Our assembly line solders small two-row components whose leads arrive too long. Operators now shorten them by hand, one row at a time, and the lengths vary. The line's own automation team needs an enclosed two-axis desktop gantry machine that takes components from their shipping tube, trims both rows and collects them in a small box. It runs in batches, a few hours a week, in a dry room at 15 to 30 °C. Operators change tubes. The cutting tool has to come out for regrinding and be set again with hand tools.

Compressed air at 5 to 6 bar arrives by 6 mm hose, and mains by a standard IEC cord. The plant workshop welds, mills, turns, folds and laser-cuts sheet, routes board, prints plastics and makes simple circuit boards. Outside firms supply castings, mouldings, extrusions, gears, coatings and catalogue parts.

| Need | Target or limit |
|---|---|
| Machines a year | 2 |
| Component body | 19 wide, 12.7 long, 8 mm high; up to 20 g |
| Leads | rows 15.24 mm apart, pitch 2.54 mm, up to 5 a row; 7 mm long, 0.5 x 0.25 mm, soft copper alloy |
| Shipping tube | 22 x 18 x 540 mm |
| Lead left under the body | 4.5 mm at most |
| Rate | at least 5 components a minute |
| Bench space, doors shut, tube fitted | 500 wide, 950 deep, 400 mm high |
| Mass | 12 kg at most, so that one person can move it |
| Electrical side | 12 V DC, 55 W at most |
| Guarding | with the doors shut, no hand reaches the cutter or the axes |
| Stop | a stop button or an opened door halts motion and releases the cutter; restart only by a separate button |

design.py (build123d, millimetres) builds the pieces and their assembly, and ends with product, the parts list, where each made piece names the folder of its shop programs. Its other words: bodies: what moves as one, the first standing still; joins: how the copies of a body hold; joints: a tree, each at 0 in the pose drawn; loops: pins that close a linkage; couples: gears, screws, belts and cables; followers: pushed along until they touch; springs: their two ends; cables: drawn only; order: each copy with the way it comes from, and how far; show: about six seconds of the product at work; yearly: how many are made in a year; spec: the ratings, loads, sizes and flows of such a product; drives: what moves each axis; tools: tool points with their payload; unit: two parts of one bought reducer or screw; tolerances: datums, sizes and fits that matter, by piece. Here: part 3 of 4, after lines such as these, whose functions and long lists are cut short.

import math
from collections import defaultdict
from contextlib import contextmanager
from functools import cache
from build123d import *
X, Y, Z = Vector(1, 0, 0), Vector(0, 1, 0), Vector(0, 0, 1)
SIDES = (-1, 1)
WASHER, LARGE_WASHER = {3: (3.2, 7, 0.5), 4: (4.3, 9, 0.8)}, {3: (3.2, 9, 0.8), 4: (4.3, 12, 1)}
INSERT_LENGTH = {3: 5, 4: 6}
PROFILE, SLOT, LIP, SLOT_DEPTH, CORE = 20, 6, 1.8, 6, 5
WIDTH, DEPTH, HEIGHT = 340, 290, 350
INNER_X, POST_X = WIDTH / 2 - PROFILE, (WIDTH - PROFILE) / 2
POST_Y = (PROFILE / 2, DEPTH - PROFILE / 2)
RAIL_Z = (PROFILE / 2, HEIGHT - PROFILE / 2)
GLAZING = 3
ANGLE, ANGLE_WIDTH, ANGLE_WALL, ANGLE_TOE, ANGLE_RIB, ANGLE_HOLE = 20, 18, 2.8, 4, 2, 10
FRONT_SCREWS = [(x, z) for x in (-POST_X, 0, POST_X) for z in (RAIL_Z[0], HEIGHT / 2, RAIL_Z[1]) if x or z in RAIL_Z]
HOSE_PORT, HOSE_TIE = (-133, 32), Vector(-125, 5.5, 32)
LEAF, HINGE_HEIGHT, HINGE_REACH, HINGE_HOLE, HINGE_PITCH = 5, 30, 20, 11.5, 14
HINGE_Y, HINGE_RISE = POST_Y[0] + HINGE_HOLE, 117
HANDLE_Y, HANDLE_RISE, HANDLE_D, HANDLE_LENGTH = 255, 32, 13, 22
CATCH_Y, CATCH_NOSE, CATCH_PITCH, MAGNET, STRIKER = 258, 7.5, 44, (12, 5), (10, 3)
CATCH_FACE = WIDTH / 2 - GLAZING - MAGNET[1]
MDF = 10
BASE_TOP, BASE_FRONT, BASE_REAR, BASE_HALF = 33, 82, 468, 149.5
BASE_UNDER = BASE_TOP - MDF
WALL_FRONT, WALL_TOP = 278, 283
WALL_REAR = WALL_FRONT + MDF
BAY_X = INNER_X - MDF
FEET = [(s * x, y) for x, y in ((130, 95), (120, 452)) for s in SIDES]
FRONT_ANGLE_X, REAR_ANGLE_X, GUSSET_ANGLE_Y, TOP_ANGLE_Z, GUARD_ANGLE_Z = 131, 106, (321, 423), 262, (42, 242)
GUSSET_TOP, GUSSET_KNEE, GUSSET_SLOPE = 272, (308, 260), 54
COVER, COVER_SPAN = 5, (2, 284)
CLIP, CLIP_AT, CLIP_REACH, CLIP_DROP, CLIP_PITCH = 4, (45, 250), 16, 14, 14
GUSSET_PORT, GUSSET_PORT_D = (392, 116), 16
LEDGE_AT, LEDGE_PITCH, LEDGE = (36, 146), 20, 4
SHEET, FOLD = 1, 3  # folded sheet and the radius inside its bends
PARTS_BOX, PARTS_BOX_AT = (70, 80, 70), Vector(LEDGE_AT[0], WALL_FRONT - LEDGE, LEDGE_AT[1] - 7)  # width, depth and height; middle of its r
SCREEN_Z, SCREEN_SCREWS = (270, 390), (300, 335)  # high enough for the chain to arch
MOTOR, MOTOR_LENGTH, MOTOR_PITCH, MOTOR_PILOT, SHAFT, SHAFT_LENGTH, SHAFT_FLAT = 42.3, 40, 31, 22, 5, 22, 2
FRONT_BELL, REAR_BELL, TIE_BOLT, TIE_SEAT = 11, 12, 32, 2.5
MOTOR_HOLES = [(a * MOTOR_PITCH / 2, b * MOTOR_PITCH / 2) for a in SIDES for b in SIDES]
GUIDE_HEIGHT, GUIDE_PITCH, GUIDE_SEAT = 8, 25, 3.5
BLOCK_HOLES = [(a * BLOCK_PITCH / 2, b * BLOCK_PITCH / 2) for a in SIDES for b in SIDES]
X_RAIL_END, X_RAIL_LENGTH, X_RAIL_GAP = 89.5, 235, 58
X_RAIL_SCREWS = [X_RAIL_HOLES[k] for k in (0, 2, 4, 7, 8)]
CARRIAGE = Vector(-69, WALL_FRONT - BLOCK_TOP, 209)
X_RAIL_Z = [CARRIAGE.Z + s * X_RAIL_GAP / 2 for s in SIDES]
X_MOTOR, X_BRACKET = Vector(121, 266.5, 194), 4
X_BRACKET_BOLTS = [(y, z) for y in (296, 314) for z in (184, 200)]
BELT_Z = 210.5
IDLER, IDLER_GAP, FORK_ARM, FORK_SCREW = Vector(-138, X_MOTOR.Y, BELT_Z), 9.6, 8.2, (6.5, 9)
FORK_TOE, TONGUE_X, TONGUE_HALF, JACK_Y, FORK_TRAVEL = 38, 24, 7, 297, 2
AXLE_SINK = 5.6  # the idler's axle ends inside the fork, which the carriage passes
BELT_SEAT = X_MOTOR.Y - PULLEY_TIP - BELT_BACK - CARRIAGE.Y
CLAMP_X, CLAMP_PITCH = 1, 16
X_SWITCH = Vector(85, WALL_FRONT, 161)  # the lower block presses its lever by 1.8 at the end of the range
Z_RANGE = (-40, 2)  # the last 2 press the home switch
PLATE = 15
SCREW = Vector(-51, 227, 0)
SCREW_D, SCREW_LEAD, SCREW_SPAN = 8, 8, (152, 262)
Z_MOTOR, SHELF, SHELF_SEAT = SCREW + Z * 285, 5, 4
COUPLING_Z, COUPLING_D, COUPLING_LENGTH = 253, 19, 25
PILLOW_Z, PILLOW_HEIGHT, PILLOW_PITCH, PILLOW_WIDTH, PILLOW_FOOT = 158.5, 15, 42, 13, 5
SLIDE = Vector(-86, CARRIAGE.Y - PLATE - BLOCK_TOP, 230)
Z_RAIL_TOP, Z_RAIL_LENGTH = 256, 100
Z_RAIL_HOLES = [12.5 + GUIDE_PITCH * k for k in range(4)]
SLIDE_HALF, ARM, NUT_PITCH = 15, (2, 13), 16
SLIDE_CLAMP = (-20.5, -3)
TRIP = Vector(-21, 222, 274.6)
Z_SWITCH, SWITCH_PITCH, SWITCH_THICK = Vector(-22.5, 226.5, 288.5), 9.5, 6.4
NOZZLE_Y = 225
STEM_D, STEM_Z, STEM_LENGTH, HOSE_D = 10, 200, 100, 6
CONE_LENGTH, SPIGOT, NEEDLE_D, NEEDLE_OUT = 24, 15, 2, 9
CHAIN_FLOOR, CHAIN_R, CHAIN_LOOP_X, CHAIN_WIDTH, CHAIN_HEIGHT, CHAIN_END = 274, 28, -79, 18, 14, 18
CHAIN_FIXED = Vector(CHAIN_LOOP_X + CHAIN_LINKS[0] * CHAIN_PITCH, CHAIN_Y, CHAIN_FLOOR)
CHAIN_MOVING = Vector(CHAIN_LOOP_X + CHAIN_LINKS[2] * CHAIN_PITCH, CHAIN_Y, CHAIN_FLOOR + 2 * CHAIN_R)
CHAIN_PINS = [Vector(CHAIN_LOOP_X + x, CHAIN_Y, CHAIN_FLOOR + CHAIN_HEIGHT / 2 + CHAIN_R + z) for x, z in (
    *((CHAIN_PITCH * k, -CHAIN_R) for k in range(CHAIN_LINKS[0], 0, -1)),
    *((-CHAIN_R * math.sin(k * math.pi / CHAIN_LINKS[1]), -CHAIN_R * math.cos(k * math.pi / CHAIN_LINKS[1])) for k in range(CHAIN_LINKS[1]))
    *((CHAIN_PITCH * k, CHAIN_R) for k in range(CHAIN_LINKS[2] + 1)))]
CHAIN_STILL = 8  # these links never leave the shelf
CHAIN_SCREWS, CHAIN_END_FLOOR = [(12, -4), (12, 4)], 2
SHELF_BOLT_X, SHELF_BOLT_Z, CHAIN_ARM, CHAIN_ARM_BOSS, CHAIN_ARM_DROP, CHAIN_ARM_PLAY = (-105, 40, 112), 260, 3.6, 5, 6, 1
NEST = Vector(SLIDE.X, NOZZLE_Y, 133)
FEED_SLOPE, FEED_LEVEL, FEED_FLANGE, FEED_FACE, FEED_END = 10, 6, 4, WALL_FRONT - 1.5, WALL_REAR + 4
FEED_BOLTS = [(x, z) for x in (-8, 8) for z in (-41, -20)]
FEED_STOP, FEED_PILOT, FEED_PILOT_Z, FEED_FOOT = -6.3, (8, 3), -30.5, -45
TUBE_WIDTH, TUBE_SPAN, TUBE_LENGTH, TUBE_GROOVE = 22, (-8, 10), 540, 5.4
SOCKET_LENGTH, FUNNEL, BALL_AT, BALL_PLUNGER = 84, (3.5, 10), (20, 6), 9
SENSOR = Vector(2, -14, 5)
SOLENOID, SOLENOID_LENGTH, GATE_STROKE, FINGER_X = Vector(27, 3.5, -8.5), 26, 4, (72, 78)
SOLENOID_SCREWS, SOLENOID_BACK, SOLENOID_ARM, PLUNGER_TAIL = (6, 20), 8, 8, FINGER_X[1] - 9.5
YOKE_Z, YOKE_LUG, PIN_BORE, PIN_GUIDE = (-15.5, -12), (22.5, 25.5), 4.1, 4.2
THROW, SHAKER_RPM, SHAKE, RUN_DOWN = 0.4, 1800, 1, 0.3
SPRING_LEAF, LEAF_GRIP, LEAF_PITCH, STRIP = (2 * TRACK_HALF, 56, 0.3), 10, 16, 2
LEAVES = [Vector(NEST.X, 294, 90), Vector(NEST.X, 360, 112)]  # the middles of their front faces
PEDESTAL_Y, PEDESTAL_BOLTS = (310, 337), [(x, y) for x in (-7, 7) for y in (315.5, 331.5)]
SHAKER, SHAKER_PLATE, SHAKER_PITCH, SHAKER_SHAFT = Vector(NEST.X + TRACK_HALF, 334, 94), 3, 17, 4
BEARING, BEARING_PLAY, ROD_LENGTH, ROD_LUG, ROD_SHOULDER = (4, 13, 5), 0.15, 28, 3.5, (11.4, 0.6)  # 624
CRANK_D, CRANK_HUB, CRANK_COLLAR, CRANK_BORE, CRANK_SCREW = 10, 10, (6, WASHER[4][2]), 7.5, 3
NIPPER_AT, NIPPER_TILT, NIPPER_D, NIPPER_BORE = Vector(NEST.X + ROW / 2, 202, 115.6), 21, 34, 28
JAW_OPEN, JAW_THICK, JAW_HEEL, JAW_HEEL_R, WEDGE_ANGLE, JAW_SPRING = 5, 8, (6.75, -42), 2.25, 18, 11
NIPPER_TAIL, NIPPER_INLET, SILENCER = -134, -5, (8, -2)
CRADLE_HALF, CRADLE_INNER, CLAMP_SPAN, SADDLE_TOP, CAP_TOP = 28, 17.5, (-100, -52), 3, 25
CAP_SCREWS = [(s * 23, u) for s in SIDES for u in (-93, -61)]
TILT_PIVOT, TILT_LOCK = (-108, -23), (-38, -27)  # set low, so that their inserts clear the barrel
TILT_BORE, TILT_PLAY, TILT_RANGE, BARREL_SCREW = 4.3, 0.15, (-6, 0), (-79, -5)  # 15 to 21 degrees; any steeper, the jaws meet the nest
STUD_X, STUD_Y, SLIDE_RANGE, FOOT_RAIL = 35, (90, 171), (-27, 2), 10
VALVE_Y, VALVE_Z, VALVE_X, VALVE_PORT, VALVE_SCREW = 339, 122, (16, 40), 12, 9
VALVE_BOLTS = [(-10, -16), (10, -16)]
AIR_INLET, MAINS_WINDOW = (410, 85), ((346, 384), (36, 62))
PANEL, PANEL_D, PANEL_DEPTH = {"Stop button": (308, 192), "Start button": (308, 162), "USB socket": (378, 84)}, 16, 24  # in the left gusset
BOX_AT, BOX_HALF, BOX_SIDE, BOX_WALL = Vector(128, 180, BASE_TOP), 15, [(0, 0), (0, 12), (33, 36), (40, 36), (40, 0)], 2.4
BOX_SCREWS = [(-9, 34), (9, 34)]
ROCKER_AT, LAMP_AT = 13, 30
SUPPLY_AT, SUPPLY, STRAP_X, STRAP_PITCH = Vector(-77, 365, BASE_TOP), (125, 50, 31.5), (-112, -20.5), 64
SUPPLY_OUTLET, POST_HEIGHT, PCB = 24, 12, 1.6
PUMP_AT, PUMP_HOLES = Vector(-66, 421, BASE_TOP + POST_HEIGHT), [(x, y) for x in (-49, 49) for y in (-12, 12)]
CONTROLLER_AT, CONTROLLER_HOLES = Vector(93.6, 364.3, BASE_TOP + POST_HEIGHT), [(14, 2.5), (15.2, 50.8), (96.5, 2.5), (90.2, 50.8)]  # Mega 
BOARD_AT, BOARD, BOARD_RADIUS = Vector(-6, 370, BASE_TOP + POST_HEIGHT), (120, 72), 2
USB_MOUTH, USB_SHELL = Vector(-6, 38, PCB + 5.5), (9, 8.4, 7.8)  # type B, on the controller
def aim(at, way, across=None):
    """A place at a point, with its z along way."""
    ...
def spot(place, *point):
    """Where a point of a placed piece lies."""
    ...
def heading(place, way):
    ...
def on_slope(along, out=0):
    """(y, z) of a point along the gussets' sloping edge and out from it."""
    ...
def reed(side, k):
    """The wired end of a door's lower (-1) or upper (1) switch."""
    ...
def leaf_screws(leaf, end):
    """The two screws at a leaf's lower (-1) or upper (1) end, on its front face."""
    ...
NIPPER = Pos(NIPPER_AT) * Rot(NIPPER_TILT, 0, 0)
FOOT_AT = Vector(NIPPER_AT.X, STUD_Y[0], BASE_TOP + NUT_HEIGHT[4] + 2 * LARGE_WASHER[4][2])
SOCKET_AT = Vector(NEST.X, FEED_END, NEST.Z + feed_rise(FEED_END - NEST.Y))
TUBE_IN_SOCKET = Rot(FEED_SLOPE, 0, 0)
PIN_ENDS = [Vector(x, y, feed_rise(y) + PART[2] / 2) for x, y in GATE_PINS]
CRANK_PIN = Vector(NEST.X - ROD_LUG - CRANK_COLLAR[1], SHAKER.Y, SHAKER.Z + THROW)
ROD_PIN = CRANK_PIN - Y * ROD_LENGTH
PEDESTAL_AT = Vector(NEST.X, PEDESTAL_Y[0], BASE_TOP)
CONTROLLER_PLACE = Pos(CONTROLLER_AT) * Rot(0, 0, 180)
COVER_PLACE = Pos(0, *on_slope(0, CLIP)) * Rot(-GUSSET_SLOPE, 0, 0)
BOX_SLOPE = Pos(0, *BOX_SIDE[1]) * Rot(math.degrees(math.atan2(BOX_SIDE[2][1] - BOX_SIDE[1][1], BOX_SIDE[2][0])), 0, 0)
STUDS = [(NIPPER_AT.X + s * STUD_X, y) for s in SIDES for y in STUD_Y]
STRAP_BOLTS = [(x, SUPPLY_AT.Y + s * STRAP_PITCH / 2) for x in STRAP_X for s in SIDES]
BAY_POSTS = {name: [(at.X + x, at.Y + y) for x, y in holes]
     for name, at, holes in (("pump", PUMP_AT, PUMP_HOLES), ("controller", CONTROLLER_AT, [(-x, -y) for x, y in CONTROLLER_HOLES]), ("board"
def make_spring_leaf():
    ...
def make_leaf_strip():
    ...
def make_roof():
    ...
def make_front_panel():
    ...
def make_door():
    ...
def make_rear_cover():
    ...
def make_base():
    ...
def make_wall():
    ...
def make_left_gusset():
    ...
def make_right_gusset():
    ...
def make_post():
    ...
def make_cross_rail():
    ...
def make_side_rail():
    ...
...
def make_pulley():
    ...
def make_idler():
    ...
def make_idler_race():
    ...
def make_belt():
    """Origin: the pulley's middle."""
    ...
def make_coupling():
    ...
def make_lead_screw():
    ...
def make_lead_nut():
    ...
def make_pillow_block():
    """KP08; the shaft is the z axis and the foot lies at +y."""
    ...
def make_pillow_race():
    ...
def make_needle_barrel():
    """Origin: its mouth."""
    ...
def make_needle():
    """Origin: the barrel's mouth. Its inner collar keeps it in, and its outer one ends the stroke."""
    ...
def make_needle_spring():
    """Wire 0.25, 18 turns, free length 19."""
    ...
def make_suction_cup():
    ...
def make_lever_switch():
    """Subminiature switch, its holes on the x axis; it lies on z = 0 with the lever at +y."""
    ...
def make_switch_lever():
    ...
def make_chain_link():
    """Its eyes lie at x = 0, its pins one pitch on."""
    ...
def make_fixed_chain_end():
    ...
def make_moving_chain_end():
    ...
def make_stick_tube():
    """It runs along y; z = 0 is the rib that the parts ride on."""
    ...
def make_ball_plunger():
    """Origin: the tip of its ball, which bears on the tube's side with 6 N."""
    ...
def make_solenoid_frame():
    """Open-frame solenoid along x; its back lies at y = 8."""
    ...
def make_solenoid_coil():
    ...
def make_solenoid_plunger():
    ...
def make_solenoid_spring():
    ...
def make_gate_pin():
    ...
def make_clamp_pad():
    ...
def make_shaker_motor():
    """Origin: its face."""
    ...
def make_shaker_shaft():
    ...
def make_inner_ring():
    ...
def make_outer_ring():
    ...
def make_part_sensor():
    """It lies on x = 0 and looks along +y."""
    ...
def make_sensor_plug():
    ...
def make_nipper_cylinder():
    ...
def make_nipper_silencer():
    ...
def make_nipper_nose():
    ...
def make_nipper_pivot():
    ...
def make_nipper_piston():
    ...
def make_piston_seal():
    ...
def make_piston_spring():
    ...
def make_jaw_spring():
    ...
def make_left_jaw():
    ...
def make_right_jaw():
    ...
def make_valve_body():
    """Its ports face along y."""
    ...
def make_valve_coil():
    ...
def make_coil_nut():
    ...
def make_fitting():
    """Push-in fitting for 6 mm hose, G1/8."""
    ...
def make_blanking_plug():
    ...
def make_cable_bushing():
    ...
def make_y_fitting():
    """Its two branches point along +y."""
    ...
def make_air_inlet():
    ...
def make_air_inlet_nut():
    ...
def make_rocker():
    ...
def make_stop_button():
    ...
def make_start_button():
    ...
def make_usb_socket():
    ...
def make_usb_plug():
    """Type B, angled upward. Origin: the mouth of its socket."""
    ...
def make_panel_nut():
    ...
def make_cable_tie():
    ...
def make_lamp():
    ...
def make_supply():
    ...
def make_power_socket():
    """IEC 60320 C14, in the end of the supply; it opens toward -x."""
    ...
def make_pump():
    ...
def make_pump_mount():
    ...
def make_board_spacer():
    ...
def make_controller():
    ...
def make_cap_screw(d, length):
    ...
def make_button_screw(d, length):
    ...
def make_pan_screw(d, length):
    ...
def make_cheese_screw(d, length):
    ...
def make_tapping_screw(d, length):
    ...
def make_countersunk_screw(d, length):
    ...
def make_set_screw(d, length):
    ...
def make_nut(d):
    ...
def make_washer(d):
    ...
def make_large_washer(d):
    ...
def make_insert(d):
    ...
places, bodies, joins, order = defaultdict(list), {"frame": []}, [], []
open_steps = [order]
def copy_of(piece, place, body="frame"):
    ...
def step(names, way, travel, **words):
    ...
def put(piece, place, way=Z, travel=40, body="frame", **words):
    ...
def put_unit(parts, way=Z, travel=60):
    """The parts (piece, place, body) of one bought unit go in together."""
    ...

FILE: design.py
@contextmanager
def aside(name, way, travel, then=None):
    open_steps.append([])
    yield
    steps = open_steps.pop()
    open_steps[-1].append({"group": name, "steps": steps})
    if then:
        open_steps[-1].append({"put": [f"@{name}"], "path": [list(way * travel), list(then)]})
    else:
        step([f"@{name}"], way, travel)


def drive_in(piece, points, way, body="frame", then=None, reach=0, **words):
    """Fasteners of one kind, their heads toward way. In a tight place they come round a corner: then is the rest of their way out."""
    names = [copy_of(piece, aim(at, way), body) for at in points]
    travel = 3 + (float(piece.rpartition("x")[2]) if "screw" in piece else 6)
    if then:
        open_steps[-1].append({"put": names, "path": [list(way * (travel + reach)), list(then)], **words})
    else:
        step(names, way, travel + 5, **words)
    return names


def inserts(d, points, way, host, body="frame"):
    joins.extend([name, host, "press"] for name in drive_in(f"Insert M{d}", points, way, body))


def nuts(d, points, way, washer=True, body="frame", then=None):
    if washer:
        drive_in(f"Washer M{d}", points, way, body, then)
    return drive_in(f"Nut M{d}", [Vector(at) + way * WASHER[d][2] if washer else at for at in points], way, body, then)


def bolts(piece, points, way, grip, washer=True, body="frame", then=(None, None)):
    """Screws through a thickness of grip, with their nuts."""
    names = drive_in(piece, points, way, body, then[0])
    nuts(int(piece.rpartition(" M")[2][0]), [Vector(at) - way * grip for at in points], -way, washer, body, then[1])
    return names


def on_washers(piece, points, way, body="frame"):
    """Screws or nuts that bear on a slot or on soft board, each on a large washer; gives the washers."""
    d = int(piece.rpartition(" M")[2][0])
    washers = drive_in(f"Large washer M{d}", points, way, body)
    drive_in(piece, [Vector(at) + way * LARGE_WASHER[d][2] for at in points], way, body)
    return washers


def hammer_nut(at, way, along):
    """It drops into the slot lengthwise and is turned a quarter."""
    put("Hammer nut", aim(at, way, along), way, 10, turn={"at": list(Vector(at)), "axis": list(way), "angle": 90})


def frame_corner(corner, a, b):
    """A bracket between two profiles that run along a and b."""
    corner, normal = Vector(corner), a.cross(b)
    out = Z * 60 if normal.Z else normal * math.copysign(40, normal.dot(corner - Y * DEPTH / 2))
    for along, way in ((a, b), (b, a)):
        hammer_nut(corner + along * ANGLE_HOLE, way, along)
    name = put("Corner bracket", aim(corner, b, a), a + b, 30)
    for along, way in ((a, b), (b, a)):
        drive_in("Button screw M4x8", [corner + along * ANGLE_HOLE + way * ANGLE_WALL], way, then=out, reach=10)
    return name, aim(corner, b, a), a + b


def base_corner(corner, a):
    """A bracket on the base, bolted from below."""
    put("Corner bracket", aim(corner, Z, a), Z, 30)
    bolts("Button screw M4x16", [Vector(corner) + a * ANGLE_HOLE - Z * MDF], -Z, MDF + ANGLE_WALL, washer=False)


def through_board(corner, along, way, then=None):
    bolts("Button screw M4x20", [Vector(corner) + along * ANGLE_HOLE + way * ANGLE_WALL], way, MDF + ANGLE_WALL, then=(None, then))


def guide(rail, place, runner, body, way):
    return put_unit([(rail, place, "frame" if body == "carriage" else "carriage"), ("Guide block", runner, body), ("Block seal", runner, body),
         ("Block seal", runner * Rot(0, 0, 180), body)], way)


def motor(place, body, rotor, way, ties=MOTOR_HOLES):
    return put_unit([*((piece, place, body) for piece in ("Motor front", "Motor stator", "Motor rear", "Motor plug")), ("Motor rotor", place, rotor),
                     *(("Motor tie bolt", place * aim((x, y, TIE_SEAT - MOTOR_LENGTH), -Z), body) for x, y in ties)], way)


def home_switch(place, way, body, lever):
    return put_unit([("Lever switch", place, body), ("Switch lever", place, lever)], way, 40)


def build_chassis():
    put("Base", Pos(0, 0, BASE_UNDER))
    step([copy_of("Rubber foot", Pos(x, y, 0)) for x, y in FEET], -Z, 30)
    drive_in("Cheese screw M4x16", [(x, y, BASE_TOP) for x, y in FEET], Z)
    on_washers("Pan screw M4x35", [(x, y, BASE_UNDER) for x, y in STUDS], -Z)  # threaded up to the head
    on_washers("Nut M4", [(x, y, BASE_TOP) for x, y in STUDS], Z)
    on_wall = [((s * x, y, BASE_TOP), way) for s in SIDES for x, y, way in ((FRONT_ANGLE_X, WALL_FRONT, -Y), (REAR_ANGLE_X, WALL_REAR, Y))]
    on_gussets = [((s * BAY_X, y, BASE_TOP), -X * s) for s in SIDES for y in GUSSET_ANGLE_Y]
    for corner, way in on_wall + on_gussets:
        base_corner(corner, way)
    put("Wall", aim((0, WALL_REAR, 0), -Y))
    for corner, way in on_wall:
        through_board(corner, Z, way)
    for s in SIDES:
        put("Corner bracket", aim((s * BAY_X, WALL_REAR, TOP_ANGLE_Z), Y, -X * s), Y, 30)
        through_board((s * BAY_X, WALL_REAR, TOP_ANGLE_Z), -X * s, Y)
    put("Left gusset", aim((-INNER_X, 0, 0), X), -X)
    put("Right gusset", aim((BAY_X, 0, 0), X), X)
    for corner, way in on_gussets:
        through_board(corner, Z, way)
    for s in SIDES:
        through_board((s * BAY_X, WALL_REAR, TOP_ANGLE_Z), Y, -X * s)
    put("Ledge", Pos(LEDGE_AT[0], WALL_FRONT, LEDGE_AT[1]), -Y)
    bolts("Cap screw M3x20", [(LEDGE_AT[0] + s * LEDGE_PITCH / 2, WALL_FRONT - LEDGE, LEDGE_AT[1]) for s in SIDES], -Y, LEDGE + MDF)


def clamp_leaf(leaf, end, way, body):
    """A strip and two screws on one end of a leaf."""
    screws = [at + Y * SPRING_LEAF[2] if way.Y > 0 else at for at in leaf_screws(leaf, end)]
    put("Leaf strip", aim((screws[0] + screws[1]) / 2, way), -X, 30, body)
    drive_in("Cap screw M3x8", [at + way * STRIP for at in screws], way, body)


def build_shaker():
    tube, motor_at, crank_at = Pos(SOCKET_AT) * TUBE_IN_SOCKET, aim(SHAKER, -X, Z), aim(CRANK_PIN, -X, Z)
    with aside("shaker", Y, 40):
        socket = put("Tube socket", Pos(SOCKET_AT), body="track")
        inserts(3, [(NEST.X + x, FEED_FACE, NEST.Z + z) for x, z in FEED_BOLTS], -Y, socket, "track")
        inserts(3, leaf_screws(0, 1) + leaf_screws(1, 1), Y, socket, "track")
        inserts(4, [ROD_PIN + X * WASHER[4][2]], -X, socket, "track")
        inserts(4, [spot(tube, TUBE_WIDTH / 2 + 1.3 + INSERT_LENGTH[4], *BALL_AT)], X, socket, "track")
        put("Ball plunger", aim(spot(tube, TUBE_WIDTH / 2, *BALL_AT), X), X, 15, "track")
        put("Spring leaf", aim(LEAVES[0], Y), -Z, 30)
        clamp_leaf(0, 1, Y, "track")
        with aside("pedestal", Y, 40):
            pedestal = put("Pedestal", Pos(PEDESTAL_AT))
            inserts(4, [(NEST.X + x, y, BASE_TOP) for x, y in PEDESTAL_BOLTS], -Z, pedestal)
            inserts(3, [at + Y * SPRING_LEAF[2] for at in leaf_screws(0, -1)], -Y, pedestal)
            inserts(3, leaf_screws(1, -1), Y, pedestal)
            put_unit([("Shaker motor", motor_at), ("Shaker shaft", motor_at, "crank")], X, 30)
            drive_in("Pan screw M3x8", [SHAKER + (-SHAKER_PLATE, s * SHAKER_PITCH / 2, 0) for s in SIDES], -X)
            crank = put("Crank", crank_at, -X, 20, "crank")
            drive_in("Set screw M3x5", [spot(crank_at, SHAKER_SHAFT / 2 - 0.5 - THROW + 5, 0, CRANK[0][1] + CRANK_SCREW)], Z, "crank")
        clamp_leaf(0, -1, -Y, "frame")
        put("Spring leaf", aim(LEAVES[1], Y), Y, 20)
        clamp_leaf(1, -1, Y, "frame")
        clamp_leaf(1, 1, Y, "track")
        drive_in("Washer M4", [ROD_PIN + X * WASHER[4][2]], -X, "track")
        with aside("rod", -X, 20):
            rod = put("Shaker rod", aim(CRANK_PIN, -X, -Y), body="rod")
            rings = [put_unit([("Outer ring", aim(at, -X), "rod"), ("Inner ring", aim(at, -X), body)], -X, 15) for at, body in ((CRANK_PIN, "crank"), (ROD_PIN, "track"))]
        joins.extend([[rings[0][0], rod, "glue"], [rings[1][0], rod, "glue"], [rings[0][1], crank, "press"]])
        drive_in("Cap screw M4x12", [ROD_PIN - X * BEARING[2]], -X, "track")
    on_washers("Button screw M4x20", [(NEST.X + x, y, BASE_UNDER) for x, y in PEDESTAL_BOLTS], -Z)


def build_feeder():
    solenoid, sensor = Pos(NEST + SOLENOID), Pos(NEST + SENSOR)
    with aside("feeder", -Y, FEED_PILOT[1] + 1, then=heading(TUBE_IN_SOCKET, -Y) * 110):
        put("Feeder", Pos(NEST), body="track")
        with aside("escapement", -Z, 40):
            yoke = put("Gate yoke", Pos(NEST), body="gate")
            drive_in("Washer M3", [NEST + (YOKE_LUG[1], SOLENOID.Y, SOLENOID.Z)], X, "gate")
            put_unit([("Solenoid frame", solenoid, "track"), ("Solenoid coil", solenoid, "track"), ("Solenoid spring", aim(spot(solenoid, SOLENOID_LENGTH, 0, 0), X), "track"),
                      ("Solenoid plunger", solenoid, "gate")], X, 30)
            drive_in("Nut M3", [NEST + (YOKE_LUG[0], SOLENOID.Y, SOLENOID.Z)], -X, "gate")
        drive_in("Pan screw M3x10", [spot(solenoid, x, SOLENOID_BACK + SOLENOID_ARM, 0) for x in SOLENOID_SCREWS], Y, "track")
        drive_in("Tapping screw 2.9x9.5", [NEST + (FINGER_X[1], SOLENOID.Y, SOLENOID.Z)], X, "track")
        gate = put("Gate pin", aim(NEST + PIN_ENDS[0], -X), -X, 25, "gate")
        with aside("clamp pin", X, 25):
            clamp = put("Gate pin", aim(NEST + PIN_ENDS[1], X), body="gate")
            pad = put("Clamp pad", aim(NEST + PIN_ENDS[1], -X), -X, 10, "gate")
        joins.extend([[gate, yoke, "glue"], [clamp, yoke, "glue"], [pad, clamp, "glue"]])
        put_unit([("Part sensor", sensor, "track"), ("Sensor plug", sensor, "track")], Z, 30)
        drive_in("Tapping screw 2.2x13", [spot(sensor, 6, 0, 0)], X, "track")
    drive_in("Cap screw M3x10", [(NEST.X + x, FEED_FACE - FEED_FLANGE, NEST.Z + z) for x, z in FEED_BOLTS], -Y, "track")


def build_x_axis():
    for z in X_RAIL_Z:
        guide("X rail", aim((X_RAIL_END, WALL_FRONT, z), -Y), aim((CARRIAGE.X, WALL_FRONT, z), -Y), "carriage", -Y)
        bolts("Cap screw M3x20", [(X_RAIL_END - x, WALL_FRONT - GUIDE_SEAT, z) for x in X_RAIL_SCREWS], -Y, GUIDE_SEAT + MDF)
    home_switch(aim(X_SWITCH, -Y, Z), -Y, "frame", "x lever")
    bolts("Pan screw M2x20", [X_SWITCH + (0, -SWITCH_THICK, s * SWITCH_PITCH / 2) for s in SIDES], -Y, SWITCH_THICK + MDF, washer=False)
    pulley = Vector(X_MOTOR.X, X_MOTOR.Y, BELT_Z)
    with aside("X drive", -Y, 90):
        put("Motor bracket", Pos(X_MOTOR))
        motor(aim(X_MOTOR, Z, Y), "frame", "x rotor", -Z)
        drive_in("Cheese screw M3x8", [X_MOTOR + (x, y, X_BRACKET) for x, y in MOTOR_HOLES], Z)
        put("Pulley", aim(pulley, Z, Y), body="x rotor")
        drive_in("Set screw M3x5", [pulley + (0, SHAFT_FLAT + 5, -7.5)], Y, "x rotor")
    drive_in("Button screw M4x20", [(BAY_X - 5, y, z) for y, z in X_BRACKET_BOLTS], -X, then=Y * 200, reach=30)
    nuts(4, [(INNER_X, y, z) for y, z in X_BRACKET_BOLTS], X)
    top, seats = IDLER_GAP / 2 + FORK_ARM, [Vector(IDLER.X + FORK_SCREW[0], WALL_FRONT, IDLER.Z + s * FORK_SCREW[1]) for s in SIDES]
    with aside("idler", -Y, 40):
        fork = put("Idler fork", Pos(IDLER))
        inserts(3, [IDLER - Z * top], -Z, fork)
        inserts(3, seats, Y, fork)
        inserts(4, [(IDLER.X + TONGUE_X + TONGUE_HALF, JACK_Y, IDLER.Z)], X, fork)
        put_unit([("Idler race", Pos(IDLER)), ("Idler", Pos(IDLER), "idler")], -Y, 30)
        drive_in("Cap screw M3x20", [IDLER + Z * (top - AXLE_SINK)], Z)
    on_washers("Cap screw M3x16", [at + Y * MDF for at in seats], Y)
    open_steps[-1].append({"put": [copy_of("Belt", Pos(pulley))], "in_place": "threaded"})
    on_washers("Cap screw M4x45", [(-INNER_X, JACK_Y, IDLER.Z)], -X)


def build_head():
    front, pad = CARRIAGE.Y - PLATE, SCREW.Y + PILLOW_HEIGHT
    rail_screws = [Vector(SLIDE.X, front, Z_RAIL_TOP - z) for z in Z_RAIL_HOLES]
    pillow_screws = [Vector(SCREW.X + s * PILLOW_PITCH / 2, pad, PILLOW_Z) for s in SIDES]
    with aside("carriage", -Y, 80):
        carriage = put("Carriage", Pos(CARRIAGE), body="carriage")
        inserts(3, rail_screws, -Y, carriage, "carriage")
        inserts(4, pillow_screws, -Y, carriage, "carriage")
    drive_in("Cap screw M3x10", [(CARRIAGE.X + x, CARRIAGE.Y - 7, z0 + z) for z0 in X_RAIL_Z for x, z in BLOCK_HOLES], -Y, "carriage")
    seat = Vector(CARRIAGE.X + CLAMP_X, CARRIAGE.Y + BELT_SEAT, BELT_Z)
    with aside("belt clamp", X, 50):
        clamp = put("Belt clamp", Pos(seat), body="carriage")
        inserts(3, [seat + Z * s * CLAMP_PITCH / 2 for s in SIDES], -Y, clamp, "carriage")
    drive_in("Cap screw M3x10", [(seat.X, front + 4, BELT_Z + s * CLAMP_PITCH / 2) for s in SIDES], -Y, "carriage")
    runner = guide("Z rail", aim((SLIDE.X, front, Z_RAIL_TOP), -Y, Z), aim((SLIDE.X, front, SLIDE.Z), -Y, Z), "slide", -Y)[1:]
    drive_in("Cap screw M3x8", [at - Y * GUIDE_SEAT for at in rail_screws[2:]], -Y, "carriage")
    drive_in("Cap screw M3x8", [at - Y * GUIDE_SEAT for at in rail_screws[:2]], -Y, "carriage", aside={name: [0, 0, Z_RANGE[0]] for name in runner})
    arm = SLIDE.Z + ARM[1]
    with aside("slide", -Y, 60):
        slide = put("Slide", Pos(SLIDE), body="slide")
        inserts(3, [(TRIP.X, TRIP.Y, arm)], Z, slide, "slide")
        put_unit([("Lead nut", Pos(SCREW + Z * arm), "slide"), ("Lead screw", Pos(SCREW + Z * SCREW_SPAN[0]), "z rotor")], Z, 110)
        drive_in("Tapping screw 2.9x13", [SCREW + (x, y, arm + 3.5) for x, y in NUT_SCREWS], Z, "slide")
        put("Coupling", Pos(SCREW + Z * COUPLING_Z), body="z rotor")
        drive_in("Set screw M3x5", [SCREW + (SCREW_D / 2 + 5, 0, COUPLING_Z + 4)], X, "z rotor")
        drive_in("Nut M3", [(TRIP.X, TRIP.Y, arm)], Z, "slide")
        drive_in("Cap screw M3x40", [TRIP], Z, "slide")
    drive_in("Cap screw M3x8", [SLIDE + (x, -5, z) for x, z in BLOCK_HOLES], -Y, "slide")
    motor(aim(Z_MOTOR, -Z), "carriage", "z rotor", Z, [(x, y) for x, y in MOTOR_HOLES if y > 0])  # the chain arm's screws replace the rear two tie bolts
    drive_in("Cap screw M3x8", [Z_MOTOR + (x, y, -SHELF_SEAT) for x, y in MOTOR_HOLES], -Z, "carriage")
    drive_in("Set screw M3x5", [SCREW + (SHAFT_FLAT + 5, 0, COUPLING_Z + COUPLING_LENGTH - 4)], X, "z rotor")
    put_unit([("Pillow block", Pos(SCREW + Z * PILLOW_Z), "carriage"), ("Pillow race", Pos(SCREW + Z * PILLOW_Z), "z rotor")], -Z, 20)
    drive_in("Cap screw M4x12", [at - Y * PILLOW_FOOT for at in pillow_screws], -Y, "carriage")
    drive_in("Set screw M3x5", [SCREW + (SCREW_D / 2 + 5, 0, PILLOW_Z + 9)], X, "z rotor")
    home_switch(aim(Z_SWITCH, X, -Y), X, "carriage", "z lever")
    drive_in("Tapping screw 2.2x13", [Z_SWITCH + (SWITCH_THICK, s * SWITCH_PITCH / 2, 0) for s in SIDES], X, "carriage")
    foot = Vector(SLIDE.X, NOZZLE_Y, STEM_Z)
    with aside("nozzle", Z, 100):
        stem = put("Stem", Pos(foot), body="slide")
        cone = put("Nozzle cone", Pos(foot), -Z, body="slide")
        tip = Pos(foot - Z * CONE_LENGTH)
        barrel, _, needle = put_unit([("Needle barrel", tip, "slide"), ("Needle spring", tip, "slide"), ("Needle", tip, "needle")], -Z, 40)
        cup = put("Suction cup", Pos(foot - Z * (CONE_LENGTH + NEEDLE_OUT)), -Z, body="needle")
    joins.extend([[barrel, cone, "press"], [cup, needle, "press"], [stem, slide, "clamp"]])
    bolts("Cap screw M3x35", [SLIDE + (-SLIDE_HALF, *SLIDE_CLAMP)], -X, 2 * SLIDE_HALF, washer=False, body="slide")


def build_chain():
    back = Z_MOTOR + Z * MOTOR_LENGTH
    links = [("Chain link", aim(a, Y.cross(b - a), (b - a).normalized()), f"chain {k + 1}" if k >= CHAIN_STILL else "frame")
         for k, (a, b) in enumerate(zip(CHAIN_PINS, CHAIN_PINS[1:]))]
    fixed, moving = ([end + (x, y, 0) for x, y in CHAIN_SCREWS] for end in (CHAIN_FIXED, CHAIN_MOVING))
    with aside("chain shelf", Y, 40):
        inserts(3, fixed, Z, put("Chain shelf", Pos(0, WALL_REAR, CHAIN_FLOOR)))
    bolts("Button screw M4x20", [(x, WALL_REAR + 4, SHELF_BOLT_Z) for x in SHELF_BOLT_X], Y, 4 + MDF)
    with aside("chain arm", Z, 40):
        inserts(3, moving, Z, put("Chain arm", Pos(back), body="carriage"), "carriage")
    drive_in("Cheese screw M3x40", [back + (s * MOTOR_PITCH / 2, MOTOR_PITCH / 2, CHAIN_ARM_BOSS) for s in SIDES], Z, "carriage")
    for link in [("Fixed chain end", Pos(CHAIN_FIXED)), *links, ("Moving chain end", Pos(CHAIN_MOVING), "carriage")]:
        open_steps[-1].append({"put": [copy_of(*link)], "in_place": "opened"})
    for points, body in ((fixed, "frame"), (moving, "carriage")):
        drive_in("Pan screw M3x6", [at + Z * CHAIN_END_FLOOR for at in points], Z, body)


def build_nipper():
    along, up = heading(NIPPER, Y), heading(NIPPER, Z)
    drive_in("Large washer M4", [(x, y, FOOT_AT.Z - LARGE_WASHER[4][2]) for x, y in STUDS], Z)
    with aside("cradle", Z, 30):
        foot = put("Cradle foot", Pos(FOOT_AT), body="cradle")
        for s in SIDES:
            inserts(4, [spot(NIPPER, s * (CRADLE_INNER - TILT_PLAY), *p) for p in (TILT_PIVOT, TILT_LOCK)], X * s, foot, "cradle")
        saddle = put("Tilt body", NIPPER, body="nipper")
        inserts(4, [spot(NIPPER, x, u, SADDLE_TOP) for x, u in CAP_SCREWS], up, saddle, "nipper")
        inserts(4, [spot(NIPPER, CRADLE_HALF, *BARREL_SCREW)], X, saddle, "nipper")
        for s in SIDES:
            _, tilt_lock = on_washers("Black screw M4x20", [spot(NIPPER, s * CRADLE_HALF, *p) for p in (TILT_PIVOT, TILT_LOCK)], X * s, "cradle")
    slide_lock = on_washers("Black nut M4", [(x, y, FOOT_AT.Z + FOOT_RAIL) for x, y in STUDS], Z)[0]
    put_unit([
        *((f"Nipper {part}", NIPPER, "nipper") for part in ("cylinder", "nose", "pivot")),
             ("Nipper silencer", NIPPER * aim((SILENCER[0], NIPPER_TAIL, SILENCER[1]), -Y), "nipper"),
        ("Piston spring", NIPPER * aim((0, -100, 0), Y), "nipper"), ("Nipper piston", NIPPER, "piston"), ("Piston seal", NIPPER * aim((0, -105, 0), Y), "piston"),
        ("Left jaw", NIPPER * Rot(0, 0, JAW_OPEN), "left jaw"), ("Right jaw", NIPPER * Rot(0, 0, -JAW_OPEN), "right jaw"),
             ("Jaw spring", NIPPER * aim((0, JAW_SPRING, 0), X), "nipper")], -along, 140)
    put("Fitting", NIPPER * aim((NIPPER_INLET, NIPPER_TAIL, 0), -Y), -along, 20, "nipper")
    put("Cradle cap", NIPPER, up, body="nipper")
    drive_in("Cheese screw M4x30", [spot(NIPPER, x, u, CAP_TOP) for x, u in CAP_SCREWS], up, "nipper")
    barrel = math.sqrt((NIPPER_D / 2) ** 2 - (BARREL_SCREW[1] + 1.6) ** 2)
    drive_in("Set screw M4x12", [spot(NIPPER, barrel + 12, *BARREL_SCREW)], X, "nipper")
    return slide_lock, tilt_lock


VALVES = [(s, Vector(s * (INNER_X + x), VALVE_Y, VALVE_Z)) for s, x in ((1, VALVE_X[0]), (-1, VALVE_X[0]), (-1, VALVE_X[1]))]  # vacuum, exhaust, fill
Y_FITTING = Vector(-186, 242, 112)

def build_services():
    slope = Pos(BOX_AT) * BOX_SLOPE
    out = heading(slope, Z)
    with aside("switch box", Z, 50):
        box = put("Switch box", Pos(BOX_AT))
        joins.append([put("Lamp", slope * Pos(0, LAMP_AT, -BOX_WALL - 1.05), -out, 12), box, "glue"])
        joins.append([put("Rocker", slope * Pos(0, ROCKER_AT, 0), out), box, "snap"])
    drive_in("Tapping screw 2.9x19", [BOX_AT + (x, y, -MDF) for x, y in BOX_SCREWS], -Z)
    for side, piece in ((1, "Single valve bracket"), (-1, "Twin valve bracket")):
        put(piece, aim((side * INNER_X, VALVE_Y, VALVE_Z), Z, X * side), X * side)
        bolts("Button screw M4x20", [(side * (INNER_X + 4), VALVE_Y + y, VALVE_Z + z) for y, z in VALVE_BOLTS], X * side, 4 + MDF)
    for duty, (_, at) in zip(("vacuum", "exhaust", "fill"), VALVES):
        put_unit([(part if duty == "fill" else f"Venting {part.lower()}", Pos(at)) for part in ("Valve body", "Valve coil", "Coil nut")])
        drive_in("Button screw M4x8", [at + (0, s * VALVE_SCREW, -3) for s in SIDES], -Z)
        for s in SIDES:
            put("Blanking plug" if (duty, s) == ("exhaust", 1) else "Fitting", aim(at + (0, s * 15, VALVE_PORT), Y * s), Y * s, 12)
    for s, gusset in zip(SIDES, ("Left gusset-1", "Right gusset-1")):
        joins.append([put("Cable bushing", aim((s * INNER_X, *GUSSET_PORT), X * s), X * s, 20), gusset, "press"])
    put("Air inlet", aim((-INNER_X, *AIR_INLET), -X), -X)
    put("Air inlet nut", aim((-BAY_X, *AIR_INLET), X), X, 20)
    put_unit([("Supply", Pos(SUPPLY_AT)), ("Power socket", Pos(SUPPLY_AT - X * SUPPLY[0] / 2))], X, 120)
    for name, at in PANEL.items():
        put(name, aim((-INNER_X, *at), -X), -X)
        put("Panel nut", aim((-BAY_X, *at), X), X, 24)
    put("Supply strap", Pos(STRAP_X[0], SUPPLY_AT.Y, BASE_TOP), Z, 45)
    put("Supply end strap", Pos(STRAP_X[1], SUPPLY_AT.Y, BASE_TOP), X, 20)
    bolts("Pan screw M3x16", [(x, y, BASE_UNDER) for x, y in STRAP_BOLTS], -Z, MDF + 3, washer=False)
    for name, post, piece, at, thickness in (("pump", "Pump mount", "Pump", PUMP_AT, 2), ("controller", "Board spacer", "Controller", CONTROLLER_AT, PCB),
         ("board", "Board spacer", "Driver board", BOARD_AT, PCB)):
        step([copy_of(post, Pos(x, y, BASE_TOP)) for x, y in BAY_POSTS[name]], Z, 20)
        drive_in("Pan screw M3x16", [(x, y, BASE_UNDER) for x, y in BAY_POSTS[name]], -Z)
        put(piece, CONTROLLER_PLACE if name == "controller" else Pos(at))
        drive_in("Pan screw M3x6", [(x, y, at.Z + thickness) for x, y in BAY_POSTS[name]], Z, then=Vector(0, 100, 200) if name == "controller" else None)
    usb = copy_of("USB plug", CONTROLLER_PLACE * Pos(USB_MOUTH))
    open_steps[-1].append({"put": [usb], "path": [[USB_SHELL[0] + 1, 0, 0], [0, 100, 200]]})
    joins.append([usb, "Controller-1", "press"])
    for s in SIDES:
        for at in CLIP_AT:
            clip = Pos(s * INNER_X, *on_slope(at)) * Rot(-GUSSET_SLOPE, 0, 0) * Rot(0, 0, 90 - 90 * s)
            name = put("Cover clip", clip, heading(clip, Z))
            inserts(4, [spot(clip, -CLIP_REACH, 0, CLIP)], heading(clip, Z), name)
            bolts("Cap screw M3x16", [spot(clip, 3, k * CLIP_PITCH / 2, -CLIP_DROP) for k in SIDES], X * s, 3 + MDF)


def build_guard_foot():
    """Bottom frame and posts; gives the brackets that take a cap."""
    low, capped = RAIL_Z[0], []
    put("Cross rail", aim((-INNER_X, POST_Y[0], low), X))
    for s in SIDES:
        put("Post", Pos(s * POST_X, POST_Y[0], 0), X * s)
        capped.append(frame_corner((s * INNER_X, POST_Y[0], PROFILE), -X * s, Z))
        put("Side rail", aim((s * POST_X, PROFILE, low), Y), Y)
        frame_corner((s * INNER_X, PROFILE, low), -X * s, Y)
        put("Post", Pos(s * POST_X, POST_Y[1], 0), Y)
        capped.append(frame_corner((s * POST_X, DEPTH - PROFILE, PROFILE), -Y, Z))
    put("Cross rail", aim((-INNER_X, POST_Y[1], low), X))
    for s in SIDES:
        frame_corner((s * INNER_X, DEPTH - PROFILE, low), -X * s, -Y)
    return capped


def build_guard_top(capped):
    high, under = RAIL_Z[1], HEIGHT - PROFILE
    for s in SIDES:
        for z in GUARD_ANGLE_Z:
            corner = Vector(s * INNER_X, DEPTH, z)
            hammer_nut(corner + X * s * ANGLE_HOLE, Y, Z)
            put("Corner bracket", aim(corner, Y, X * s), X * s, 30)
            if z < BASE_TOP + ANGLE:  # no spanner fits inside this low, so the nut lies in the bracket
                bolts("Button screw M4x16", [corner + Y * ANGLE_HOLE - X * s * MDF], -X * s, MDF + ANGLE_WALL, washer=False, then=(Vector(0, 100, 300), None))
            else:
                through_board(corner, Y, X * s)
            drive_in("Button screw M4x8", [corner + X * s * ANGLE_HOLE + Y * ANGLE_WALL], Y)
    for y in POST_Y:
        put("Cross rail", aim((-INNER_X, y, high), X))
        capped += [frame_corner((s * INNER_X, y, under), -X * s, -Z) for s in SIDES]
    for s in SIDES:
        put("Side rail", aim((s * POST_X, PROFILE, high), Y))
        capped += [frame_corner((s * INNER_X, PROFILE, high), -X * s, Y), frame_corner((s * POST_X, DEPTH - PROFILE, under), -Y, -Z)]
    for bracket, place, way in capped:
        joins.append([put("Bracket cap", place, way, 10), bracket, "press"])


def build_doors():
    for s, door in ((-1, "left door"), (1, "right door")):
        out, middle = X * s, HEIGHT / 2
        catch = aim((s * POST_X, DEPTH - PROFILE, middle), Z * s, out)
        screws = [spot(catch, 0, 0, k * CATCH_PITCH / 2) for k in SIDES]
        for at in screws:
            hammer_nut(at, -Y, Z)
        holder = put("Catch", catch, -Y, 30)
        drive_in("Button screw M4x8", [at - Y * 3 for at in screws], -Y)
        face = s * CATCH_FACE
        joins.append([put("Striker", aim((face, CATCH_Y, middle), -out), out), holder, "glue"])
        for k in SIDES:
            joins.append([put("Door switch", aim(reed(s, k), Y), -Y, 20), holder, "glue"])
        hinges = [middle + k * HINGE_RISE for k in SIDES]
        heights = [z + k * HINGE_PITCH / 2 for z in hinges for k in SIDES]
        for z in heights:
            hammer_nut((s * WIDTH / 2, POST_Y[0], z), out, Z)
        with aside(door, out, 40):
            put("Door", aim((s * (WIDTH - GLAZING) / 2 - GLAZING / 2, 0, middle), X), out, body=door)
            for z in hinges:
                pin = aim((s * (WIDTH / 2 + LEAF), HINGE_Y, z), Z * s, out)
                put_unit([("Hinge post leaf", pin), ("Hinge door leaf", pin, door)], out, 20)
            bolts("Countersunk screw M4x12", [(s * (WIDTH / 2 + LEAF), HINGE_Y + HINGE_HOLE, z) for z in heights], out, LEAF + GLAZING, washer=False, body=door)
            root = Vector(s * WIDTH / 2, HANDLE_Y, middle + HANDLE_RISE)
            with aside(f"{door} handle", out, 20):
                inserts(4, [root], -out, put("Handle", aim(root, out), body=door), door)
            drive_in("Button screw M4x8", [root - out * GLAZING], -out, door)
            put("Magnet", aim((face, CATCH_Y, middle), out), -out, 20, door)
            drive_in("Washer M4", [(s * WIDTH / 2, CATCH_Y, middle)], out, door)
            drive_in("Button screw M4x8", [(s * (WIDTH / 2 + WASHER[4][2]), CATCH_Y, middle)], out, door)
        drive_in("Countersunk screw M4x10", [(s * (WIDTH / 2 + LEAF), POST_Y[0], z) for z in heights], out)


def build_glazing():
    for x, z in FRONT_SCREWS:
        hammer_nut((x, 0, z), -Y, Z if x else X)
    put("Front panel", aim((0, 0, 0), -Y), -Y)
    drive_in("Black screw M4x8", [(x, -GLAZING, z) for x, z in FRONT_SCREWS], -Y)
    put("Roof", Pos(0, DEPTH / 2, HEIGHT))
    # The roof's screws bear on acrylic without washers: they are set finger-tight, with a locking compound that doesn't craze it.
    drive_in("Cap screw M6x16", [(s * POST_X, y, HEIGHT + GLAZING) for s in SIDES for y in POST_Y], Z)
    out, tube = heading(COVER_PLACE, Z), Pos(SOCKET_AT) * TUBE_IN_SOCKET
    put("Rear cover", COVER_PLACE, out)
    drive_in("Black screw M4x10", [spot(COVER_PLACE, s * (INNER_X - CLIP_REACH), y, COVER) for s in SIDES for y in CLIP_AT], out)
    put("Stick tube", tube, heading(tube, Y), 160, "tube")
    rear = [Vector(s * POST_X, DEPTH, z) for s in SIDES for z in SCREEN_SCREWS]
    for at in rear:
        hammer_nut(at, Y, Z)
    put("Rear screen", Pos(0, DEPTH, 0), Z, 90)
    drive_in("Black screw M4x6", [at + Y * SHEET for at in rear], Y)
    put("Y fitting", Pos(Y_FITTING), -X, body="hose")
    open_steps[-1].append({"put": [copy_of("Cable tie", aim(HOSE_TIE, (12, 10, 0), Z))], "in_place": "tied"})


capped_brackets = build_guard_foot()
with aside("machine", Z, 360):
    build_chassis()
    build_x_axis()
    build_head()
    build_shaker()
    build_feeder()
    build_chain()
    slide_lock, tilt_lock = build_nipper()
    build_services()
    parts_box = copy_of("Parts box", Pos(PARTS_BOX_AT))
    open_steps[-1].append({"put": [parts_box], "path": [[0, 0, 3.5], [0, -280, 0]]})
    joins.append([parts_box, "Ledge-1", "snap"])
build_guard_top(capped_brackets)
build_doors()
build_glazing()

if __name__ == "__main__":
    assembly = Compound(children=[
        *[at * make_cross_rail() for at in places["Cross rail"]],  # Cross rail
        *[at * make_post() for at in places["Post"]],  # Post
        *[at * make_hammer_nut() for at in places["Hammer nut"]],  # Hammer nut
        *[at * make_corner_bracket() for at in places["Corner bracket"]],  # Corner bracket
        *[at * make_side_rail() for at in places["Side rail"]],  # Side rail
        *[at * make_base() for at in places["Base"]],  # Base
        *[at * make_rubber_foot() for at in places["Rubber foot"]],  # Rubber foot
        *[at * make_wall() for at in places["Wall"]],  # Wall
        *[at * make_left_gusset() for at in places["Left gusset"]],  # Left gusset
        *[at * make_right_gusset() for at in places["Right gusset"]],  # Right gusset
        *[at * make_ledge() for at in places["Ledge"]],  # Ledge
        *[at * make_x_rail() for at in places["X rail"]],  # X rail
        *[at * make_guide_block() for at in places["Guide block"]],  # Guide block
        *[at * make_block_seal() for at in places["Block seal"]],  # Block seal
        *[at * make_lever_switch() for at in places["Lever switch"]],  # Lever switch
        *[at * make_switch_lever() for at in places["Switch lever"]],  # Switch lever
        *[at * make_motor_bracket() for at in places["Motor bracket"]],  # Motor bracket
        *[at * make_motor_front() for at in places["Motor front"]],  # Motor front
        *[at * make_motor_stator() for at in places["Motor stator"]],  # Motor stator
        *[at * make_motor_rear() for at in places["Motor rear"]],  # Motor rear
        *[at * make_motor_plug() for at in places["Motor plug"]],  # Motor plug
        *[at * make_motor_rotor() for at in places["Motor rotor"]],  # Motor rotor
        *[at * make_motor_tie_bolt() for at in places["Motor tie bolt"]],  # Motor tie bolt
        *[at * make_pulley() for at in places["Pulley"]],  # Pulley
        *[at * make_idler_fork() for at in places["Idler fork"]],  # Idler fork
        *[at * make_idler_race() for at in places["Idler race"]],  # Idler race
        *[at * make_idler() for at in places["Idler"]],  # Idler
        *[at * make_belt() for at in places["Belt"]],  # Belt
        *[at * make_carriage() for at in places["Carriage"]],  # Carriage
        *[at * make_belt_clamp() for at in places["Belt clamp"]],  # Belt clamp
        *[at * make_z_rail() for at in places["Z rail"]],  # Z rail
        *[at * make_slide() for at in places["Slide"]],  # Slide
        *[at * make_lead_nut() for at in places["Lead nut"]],  # Lead nut
        *[at * make_lead_screw() for at in places["Lead screw"]],  # Lead screw
        *[at * make_coupling() for at in places["Coupling"]],  # Coupling
        *[at * make_pillow_block() for at in places["Pillow block"]],  # Pillow block
        *[at * make_pillow_race() for at in places["Pillow race"]],  # Pillow race
        *[at * make_stem() for at in places["Stem"]],  # Stem
        *[at * make_nozzle_cone() for at in places["Nozzle cone"]],  # Nozzle cone
        *[at * make_needle_barrel() for at in places["Needle barrel"]],  # Needle barrel
        *[at * make_needle_spring() for at in places["Needle spring"]],  # Needle spring
        *[at * make_needle() for at in places["Needle"]],  # Needle
        *[at * make_suction_cup() for at in places["Suction cup"]],  # Suction cup
        *[at * make_feeder() for at in places["Feeder"]],  # Feeder
        *[at * make_gate_yoke() for at in places["Gate yoke"]],  # Gate yoke
        *[at * make_solenoid_frame() for at in places["Solenoid frame"]],  # Solenoid frame
        *[at * make_solenoid_coil() for at in places["Solenoid coil"]],  # Solenoid coil
        *[at * make_solenoid_spring() for at in places["Solenoid spring"]],  # Solenoid spring
        *[at * make_solenoid_plunger() for at in places["Solenoid plunger"]],  # Solenoid plunger
        *[at * make_gate_pin() for at in places["Gate pin"]],  # Gate pin
        *[at * make_clamp_pad() for at in places["Clamp pad"]],  # Clamp pad
        *[at * make_part_sensor() for at in places["Part sensor"]],  # Part sensor
        *[at * make_sensor_plug() for at in places["Sensor plug"]],  # Sensor plug
        *[at * make_tube_socket() for at in places["Tube socket"]],  # Tube socket
        *[at * make_ball_plunger() for at in places["Ball plunger"]],  # Ball plunger
        *[at * make_spring_leaf() for at in places["Spring leaf"]],  # Spring leaf
        *[at * make_leaf_strip() for at in places["Leaf strip"]],  # Leaf strip
        *[at * make_pedestal() for at in places["Pedestal"]],  # Pedestal
        *[at * make_shaker_motor() for at in places["Shaker motor"]],  # Shaker motor
        *[at * make_shaker_shaft() for at in places["Shaker shaft"]],  # Shaker shaft
        *[at * make_crank() for at in places["Crank"]],  # Crank
        *[at * make_shaker_rod() for at in places["Shaker rod"]],  # Shaker rod
        *[at * make_outer_ring() for at in places["Outer ring"]],  # Outer ring
        *[at * make_inner_ring() for at in places["Inner ring"]],  # Inner ring
        *[at * make_chain_shelf() for at in places["Chain shelf"]],  # Chain shelf
        *[at * make_chain_arm() for at in places["Chain arm"]],  # Chain arm
        *[at * make_fixed_chain_end() for at in places["Fixed chain end"]],  # Fixed chain end
        *[at * make_chain_link() for at in places["Chain link"]],  # Chain link
        *[at * make_moving_chain_end() for at in places["Moving chain end"]],  # Moving chain end
        *[at * make_cradle_foot() for at in places["Cradle foot"]],  # Cradle foot
        *[at * make_tilt_body() for at in places["Tilt body"]],  # Tilt body
        *[at * make_nipper_cylinder() for at in places["Nipper cylinder"]],  # Nipper cylinder
        *[at * make_nipper_nose() for at in places["Nipper nose"]],  # Nipper nose
        *[at * make_nipper_pivot() for at in places["Nipper pivot"]],  # Nipper pivot
        *[at * make_nipper_silencer() for at in places["Nipper silencer"]],  # Nipper silencer
        *[at * make_piston_spring() for at in places["Piston spring"]],  # Piston spring
        *[at * make_nipper_piston() for at in places["Nipper piston"]],  # Nipper piston
        *[at * make_piston_seal() for at in places["Piston seal"]],  # Piston seal
        *[at * make_left_jaw() for at in places["Left jaw"]],  # Left jaw
        *[at * make_right_jaw() for at in places["Right jaw"]],  # Right jaw
        *[at * make_jaw_spring() for at in places["Jaw spring"]],  # Jaw spring
        *[at * make_fitting() for at in places["Fitting"]],  # Fitting
        *[at * make_cradle_cap() for at in places["Cradle cap"]],  # Cradle cap
        *[at * make_switch_box() for at in places["Switch box"]],  # Switch box
        *[at * make_lamp() for at in places["Lamp"]],  # Lamp
        *[at * make_rocker() for at in places["Rocker"]],  # Rocker
        *[at * make_single_valve_bracket() for at in places["Single valve bracket"]],  # Single valve bracket
        *[at * make_twin_valve_bracket() for at in places["Twin valve bracket"]],  # Twin valve bracket
        *[at * make_valve_body() for at in places["Venting valve body"]],  # Venting valve body
        *[at * make_valve_coil() for at in places["Venting valve coil"]],  # Venting valve coil
        *[at * make_coil_nut() for at in places["Venting coil nut"]],  # Venting coil nut
        *[at * make_blanking_plug() for at in places["Blanking plug"]],  # Blanking plug
        *[at * make_valve_body() for at in places["Valve body"]],  # Valve body
        *[at * make_valve_coil() for at in places["Valve coil"]],  # Valve coil
        *[at * make_coil_nut() for at in places["Coil nut"]],  # Coil nut
        *[at * make_cable_bushing() for at in places["Cable bushing"]],  # Cable bushing
        *[at * make_air_inlet() for at in places["Air inlet"]],  # Air inlet
        *[at * make_air_inlet_nut() for at in places["Air inlet nut"]],  # Air inlet nut
        *[at * make_supply() for at in places["Supply"]],  # Supply
        *[at * make_power_socket() for at in places["Power socket"]],  # Power socket
        *[at * make_stop_button() for at in places["Stop button"]],  # Stop button
        *[at * make_start_button() for at in places["Start button"]],  # Start button
        *[at * make_usb_socket() for at in places["USB socket"]],  # USB socket
        *[at * make_usb_plug() for at in places["USB plug"]],  # USB plug
        *[at * make_panel_nut() for at in places["Panel nut"]],  # Panel nut
        *[at * make_supply_strap() for at in places["Supply strap"]],  # Supply strap
        *[at * make_supply_end_strap() for at in places["Supply end strap"]],  # Supply end strap
        *[at * make_pump_mount() for at in places["Pump mount"]],  # Pump mount
        *[at * make_pump() for at in places["Pump"]],  # Pump
        *[at * make_board_spacer() for at in places["Board spacer"]],  # Board spacer
        *[at * make_controller() for at in places["Controller"]],  # Controller
        *[at * make_driver_board() for at in places["Driver board"]],  # Driver board
        *[at * make_cover_clip() for at in places["Cover clip"]],  # Cover clip
        *[at * make_bracket_cap() for at in places["Bracket cap"]],  # Bracket cap
        *[at * make_catch() for at in places["Catch"]],  # Catch
        *[at * make_magnet() for at in places["Magnet"]],  # Magnet
        *[at * make_door_switch() for at in places["Door switch"]],  # Door switch
        *[at * make_door() for at in places["Door"]],  # Door
        *[at * make_hinge_post_leaf() for at in places["Hinge post leaf"]],  # Hinge post leaf
        *[at * make_hinge_door_leaf() for at in places["Hinge door leaf"]],  # Hinge door leaf
        *[at * make_handle() for at in places["Handle"]],  # Handle
        *[at * make_striker() for at in places["Striker"]],  # Striker
        *[at * make_front_panel() for at in places["Front panel"]],  # Front panel
        *[at * make_roof() for at in places["Roof"]],  # Roof
        *[at * make_rear_cover() for at in places["Rear cover"]],  # Rear cover
        *[at * make_rear_screen() for at in places["Rear screen"]],  # Rear screen
        *[at * make_parts_box() for at in places["Parts box"]],  # Parts box
        *[at * make_stick_tube() for at in places["Stick tube"]],  # Stick tube
        *[at * make_y_fitting() for at in places["Y fitting"]],  # Y fitting
        *[at * make_cable_tie() for at in places["Cable tie"]],  # Cable tie
        *[at * make_nut(4) for at in places["Black nut M4"]],  # Black nut M4
        *[at * make_button_screw(4, 10) for at in places["Black screw M4x10"]],  # Black screw M4x10
        *[at * make_button_screw(4, 20) for at in places["Black screw M4x20"]],  # Black screw M4x20
        *[at * make_button_screw(4, 6) for at in places["Black screw M4x6"]],  # Black screw M4x6
        *[at * make_button_screw(4, 16) for at in places["Button screw M4x16"]],  # Button screw M4x16
        *[at * make_button_screw(4, 20) for at in places["Button screw M4x20"]],  # Button screw M4x20
        *[at * make_button_screw(4, 8) for at in places["Black screw M4x8"]],  # Black screw M4x8
        *[at * make_button_screw(4, 8) for at in places["Button screw M4x8"]],  # Button screw M4x8
        *[at * make_cap_screw(3, 10) for at in places["Cap screw M3x10"]],  # Cap screw M3x10
        *[at * make_cap_screw(3, 16) for at in places["Cap screw M3x16"]],  # Cap screw M3x16
        *[at * make_cap_screw(3, 20) for at in places["Cap screw M3x20"]],  # Cap screw M3x20
        *[at * make_cap_screw(3, 35) for at in places["Cap screw M3x35"]],  # Cap screw M3x35
        *[at * make_cap_screw(3, 40) for at in places["Cap screw M3x40"]],  # Cap screw M3x40
        *[at * make_cap_screw(3, 8) for at in places["Cap screw M3x8"]],  # Cap screw M3x8
        *[at * make_cap_screw(4, 12) for at in places["Cap screw M4x12"]],  # Cap screw M4x12
        *[at * make_cap_screw(4, 45) for at in places["Cap screw M4x45"]],  # Cap screw M4x45
        *[at * make_cap_screw(6, 16) for at in places["Cap screw M6x16"]],  # Cap screw M6x16
        *[at * make_cheese_screw(3, 8) for at in places["Cheese screw M3x8"]],  # Cheese screw M3x8
        *[at * make_cheese_screw(3, 40) for at in places["Cheese screw M3x40"]],  # Cheese screw M3x40
        *[at * make_cheese_screw(4, 16) for at in places["Cheese screw M4x16"]],  # Cheese screw M4x16
        *[at * make_cheese_screw(4, 30) for at in places["Cheese screw M4x30"]],  # Cheese screw M4x30
        *[at * make_countersunk_screw(4, 10) for at in places["Countersunk screw M4x10"]],  # Countersunk screw M4x10
        *[at * make_countersunk_screw(4, 12) for at in places["Countersunk screw M4x12"]],  # Countersunk screw M4x12
        *[at * make_insert(3) for at in places["Insert M3"]],  # Insert M3
        *[at * make_insert(4) for at in places["Insert M4"]],  # Insert M4
        *[at * make_large_washer(3) for at in places["Large washer M3"]],  # Large washer M3
        *[at * make_large_washer(4) for at in places["Large washer M4"]],  # Large washer M4
        *[at * make_nut(2) for at in places["Nut M2"]],  # Nut M2
        *[at * make_nut(3) for at in places["Nut M3"]],  # Nut M3
        *[at * make_nut(4) for at in places["Nut M4"]],  # Nut M4
        *[at * make_pan_screw(2, 20) for at in places["Pan screw M2x20"]],  # Pan screw M2x20
        *[at * make_pan_screw(3, 10) for at in places["Pan screw M3x10"]],  # Pan screw M3x10
        *[at * make_pan_screw(3, 16) for at in places["Pan screw M3x16"]],  # Pan screw M3x16
        *[at * make_pan_screw(3, 6) for at in places["Pan screw M3x6"]],  # Pan screw M3x6
        *[at * make_pan_screw(3, 8) for at in places["Pan screw M3x8"]],  # Pan screw M3x8
        *[at * make_pan_screw(4, 35) for at in places["Pan screw M4x35"]],  # Pan screw M4x35
        *[at * make_set_screw(3, 5) for at in places["Set screw M3x5"]],  # Set screw M3x5
        *[at * make_set_screw(4, 12) for at in places["Set screw M4x12"]],  # Set screw M4x12
        *[at * make_tapping_screw(2.2, 13) for at in places["Tapping screw 2.2x13"]],  # Tapping screw 2.2x13
        *[at * make_tapping_screw(2.9, 13) for at in places["Tapping screw 2.9x13"]],  # Tapping screw 2.9x13
        *[at * make_tapping_screw(2.9, 19) for at in places["Tapping screw 2.9x19"]],  # Tapping screw 2.9x19
        *[at * make_tapping_screw(2.9, 9.5) for at in places["Tapping screw 2.9x9.5"]],  # Tapping screw 2.9x9.5
        *[at * make_washer(3) for at in places["Washer M3"]],  # Washer M3
        *[at * make_washer(4) for at in places["Washer M4"]],  # Washer M4
    ])


def made(finish, material="PETG", **words):
    return {"material": material, "finish": finish, **words}


def bought(name, finish, material, grams=None, threads=(), **words):
    return {"bought": name, "finish": finish, "material": material, **({"grams": grams} if grams else {}), **({"threads": list(threads)} if threads else {}), **words}


def thread(d, start, end, male=False):
    return {"male": male, "d": d, "pitch": {3: 0.5, 4: 0.7, 5: 0.8, 6: 1, 8: 1.25, 9.7: 0.907, 14: 1, 16: 1, 28: 1}[d], "from": list(start), "to": list(end)}


BLACK, STEEL, ALUMINIUM = "black plastic", "steel", "aluminium"
MOTOR_UNIT, GUIDE_UNIT, SCREW_UNIT = "stepper motor NEMA 17 x 40, 0.4 Nm, 1.5 A", "MGN12H linear guide", "lead screw Tr8x8 x 110 with flanged nut"
NIPPER_UNIT, SOLENOID_UNIT, VALVE_UNIT = "air nipper 34 mm, 6 bar, with angled blades", "push-pull solenoid 12 V 4 W, stroke 4", "solenoid valve 2/2 G1/8, normally closed, 12 V 3 W"
VENTING_UNIT = "direct-acting solenoid valve 3/2 G1/8, normally closed, vacuum to 8 bar, 12 V 3 W"
CHAIN_UNIT, SUPPLY_UNIT = "drag chain 18 x 14, R28, with end brackets", "sealed desktop power supply 12 V 5 A with IEC C14 socket"
SHAKER_UNIT, NEEDLE_UNIT = f"gear motor 25 x 48, 4.4 to 1, 12 V 4 W, {SHAKER_RPM} rpm", "sprung vacuum needle 2 mm in a 3 x 22 barrel, stroke 5, 1.2 to 2.5 N"
USB_UNIT = "USB panel lead 0.5 m, socket in an M16 housing to angled plug B"
STANDARDS = {"Cap screw": "ISO4762", "Button screw": "ISO7380", "Black screw": "ISO7380", "Pan screw": "ISO7045", "Countersunk screw": "ISO10642",
     "Set screw": "ISO4026", "Tapping screw": "TAPPING", "Nut": "ISO4032", "Black nut": "ISO4032", "Washer": "ISO7089"}
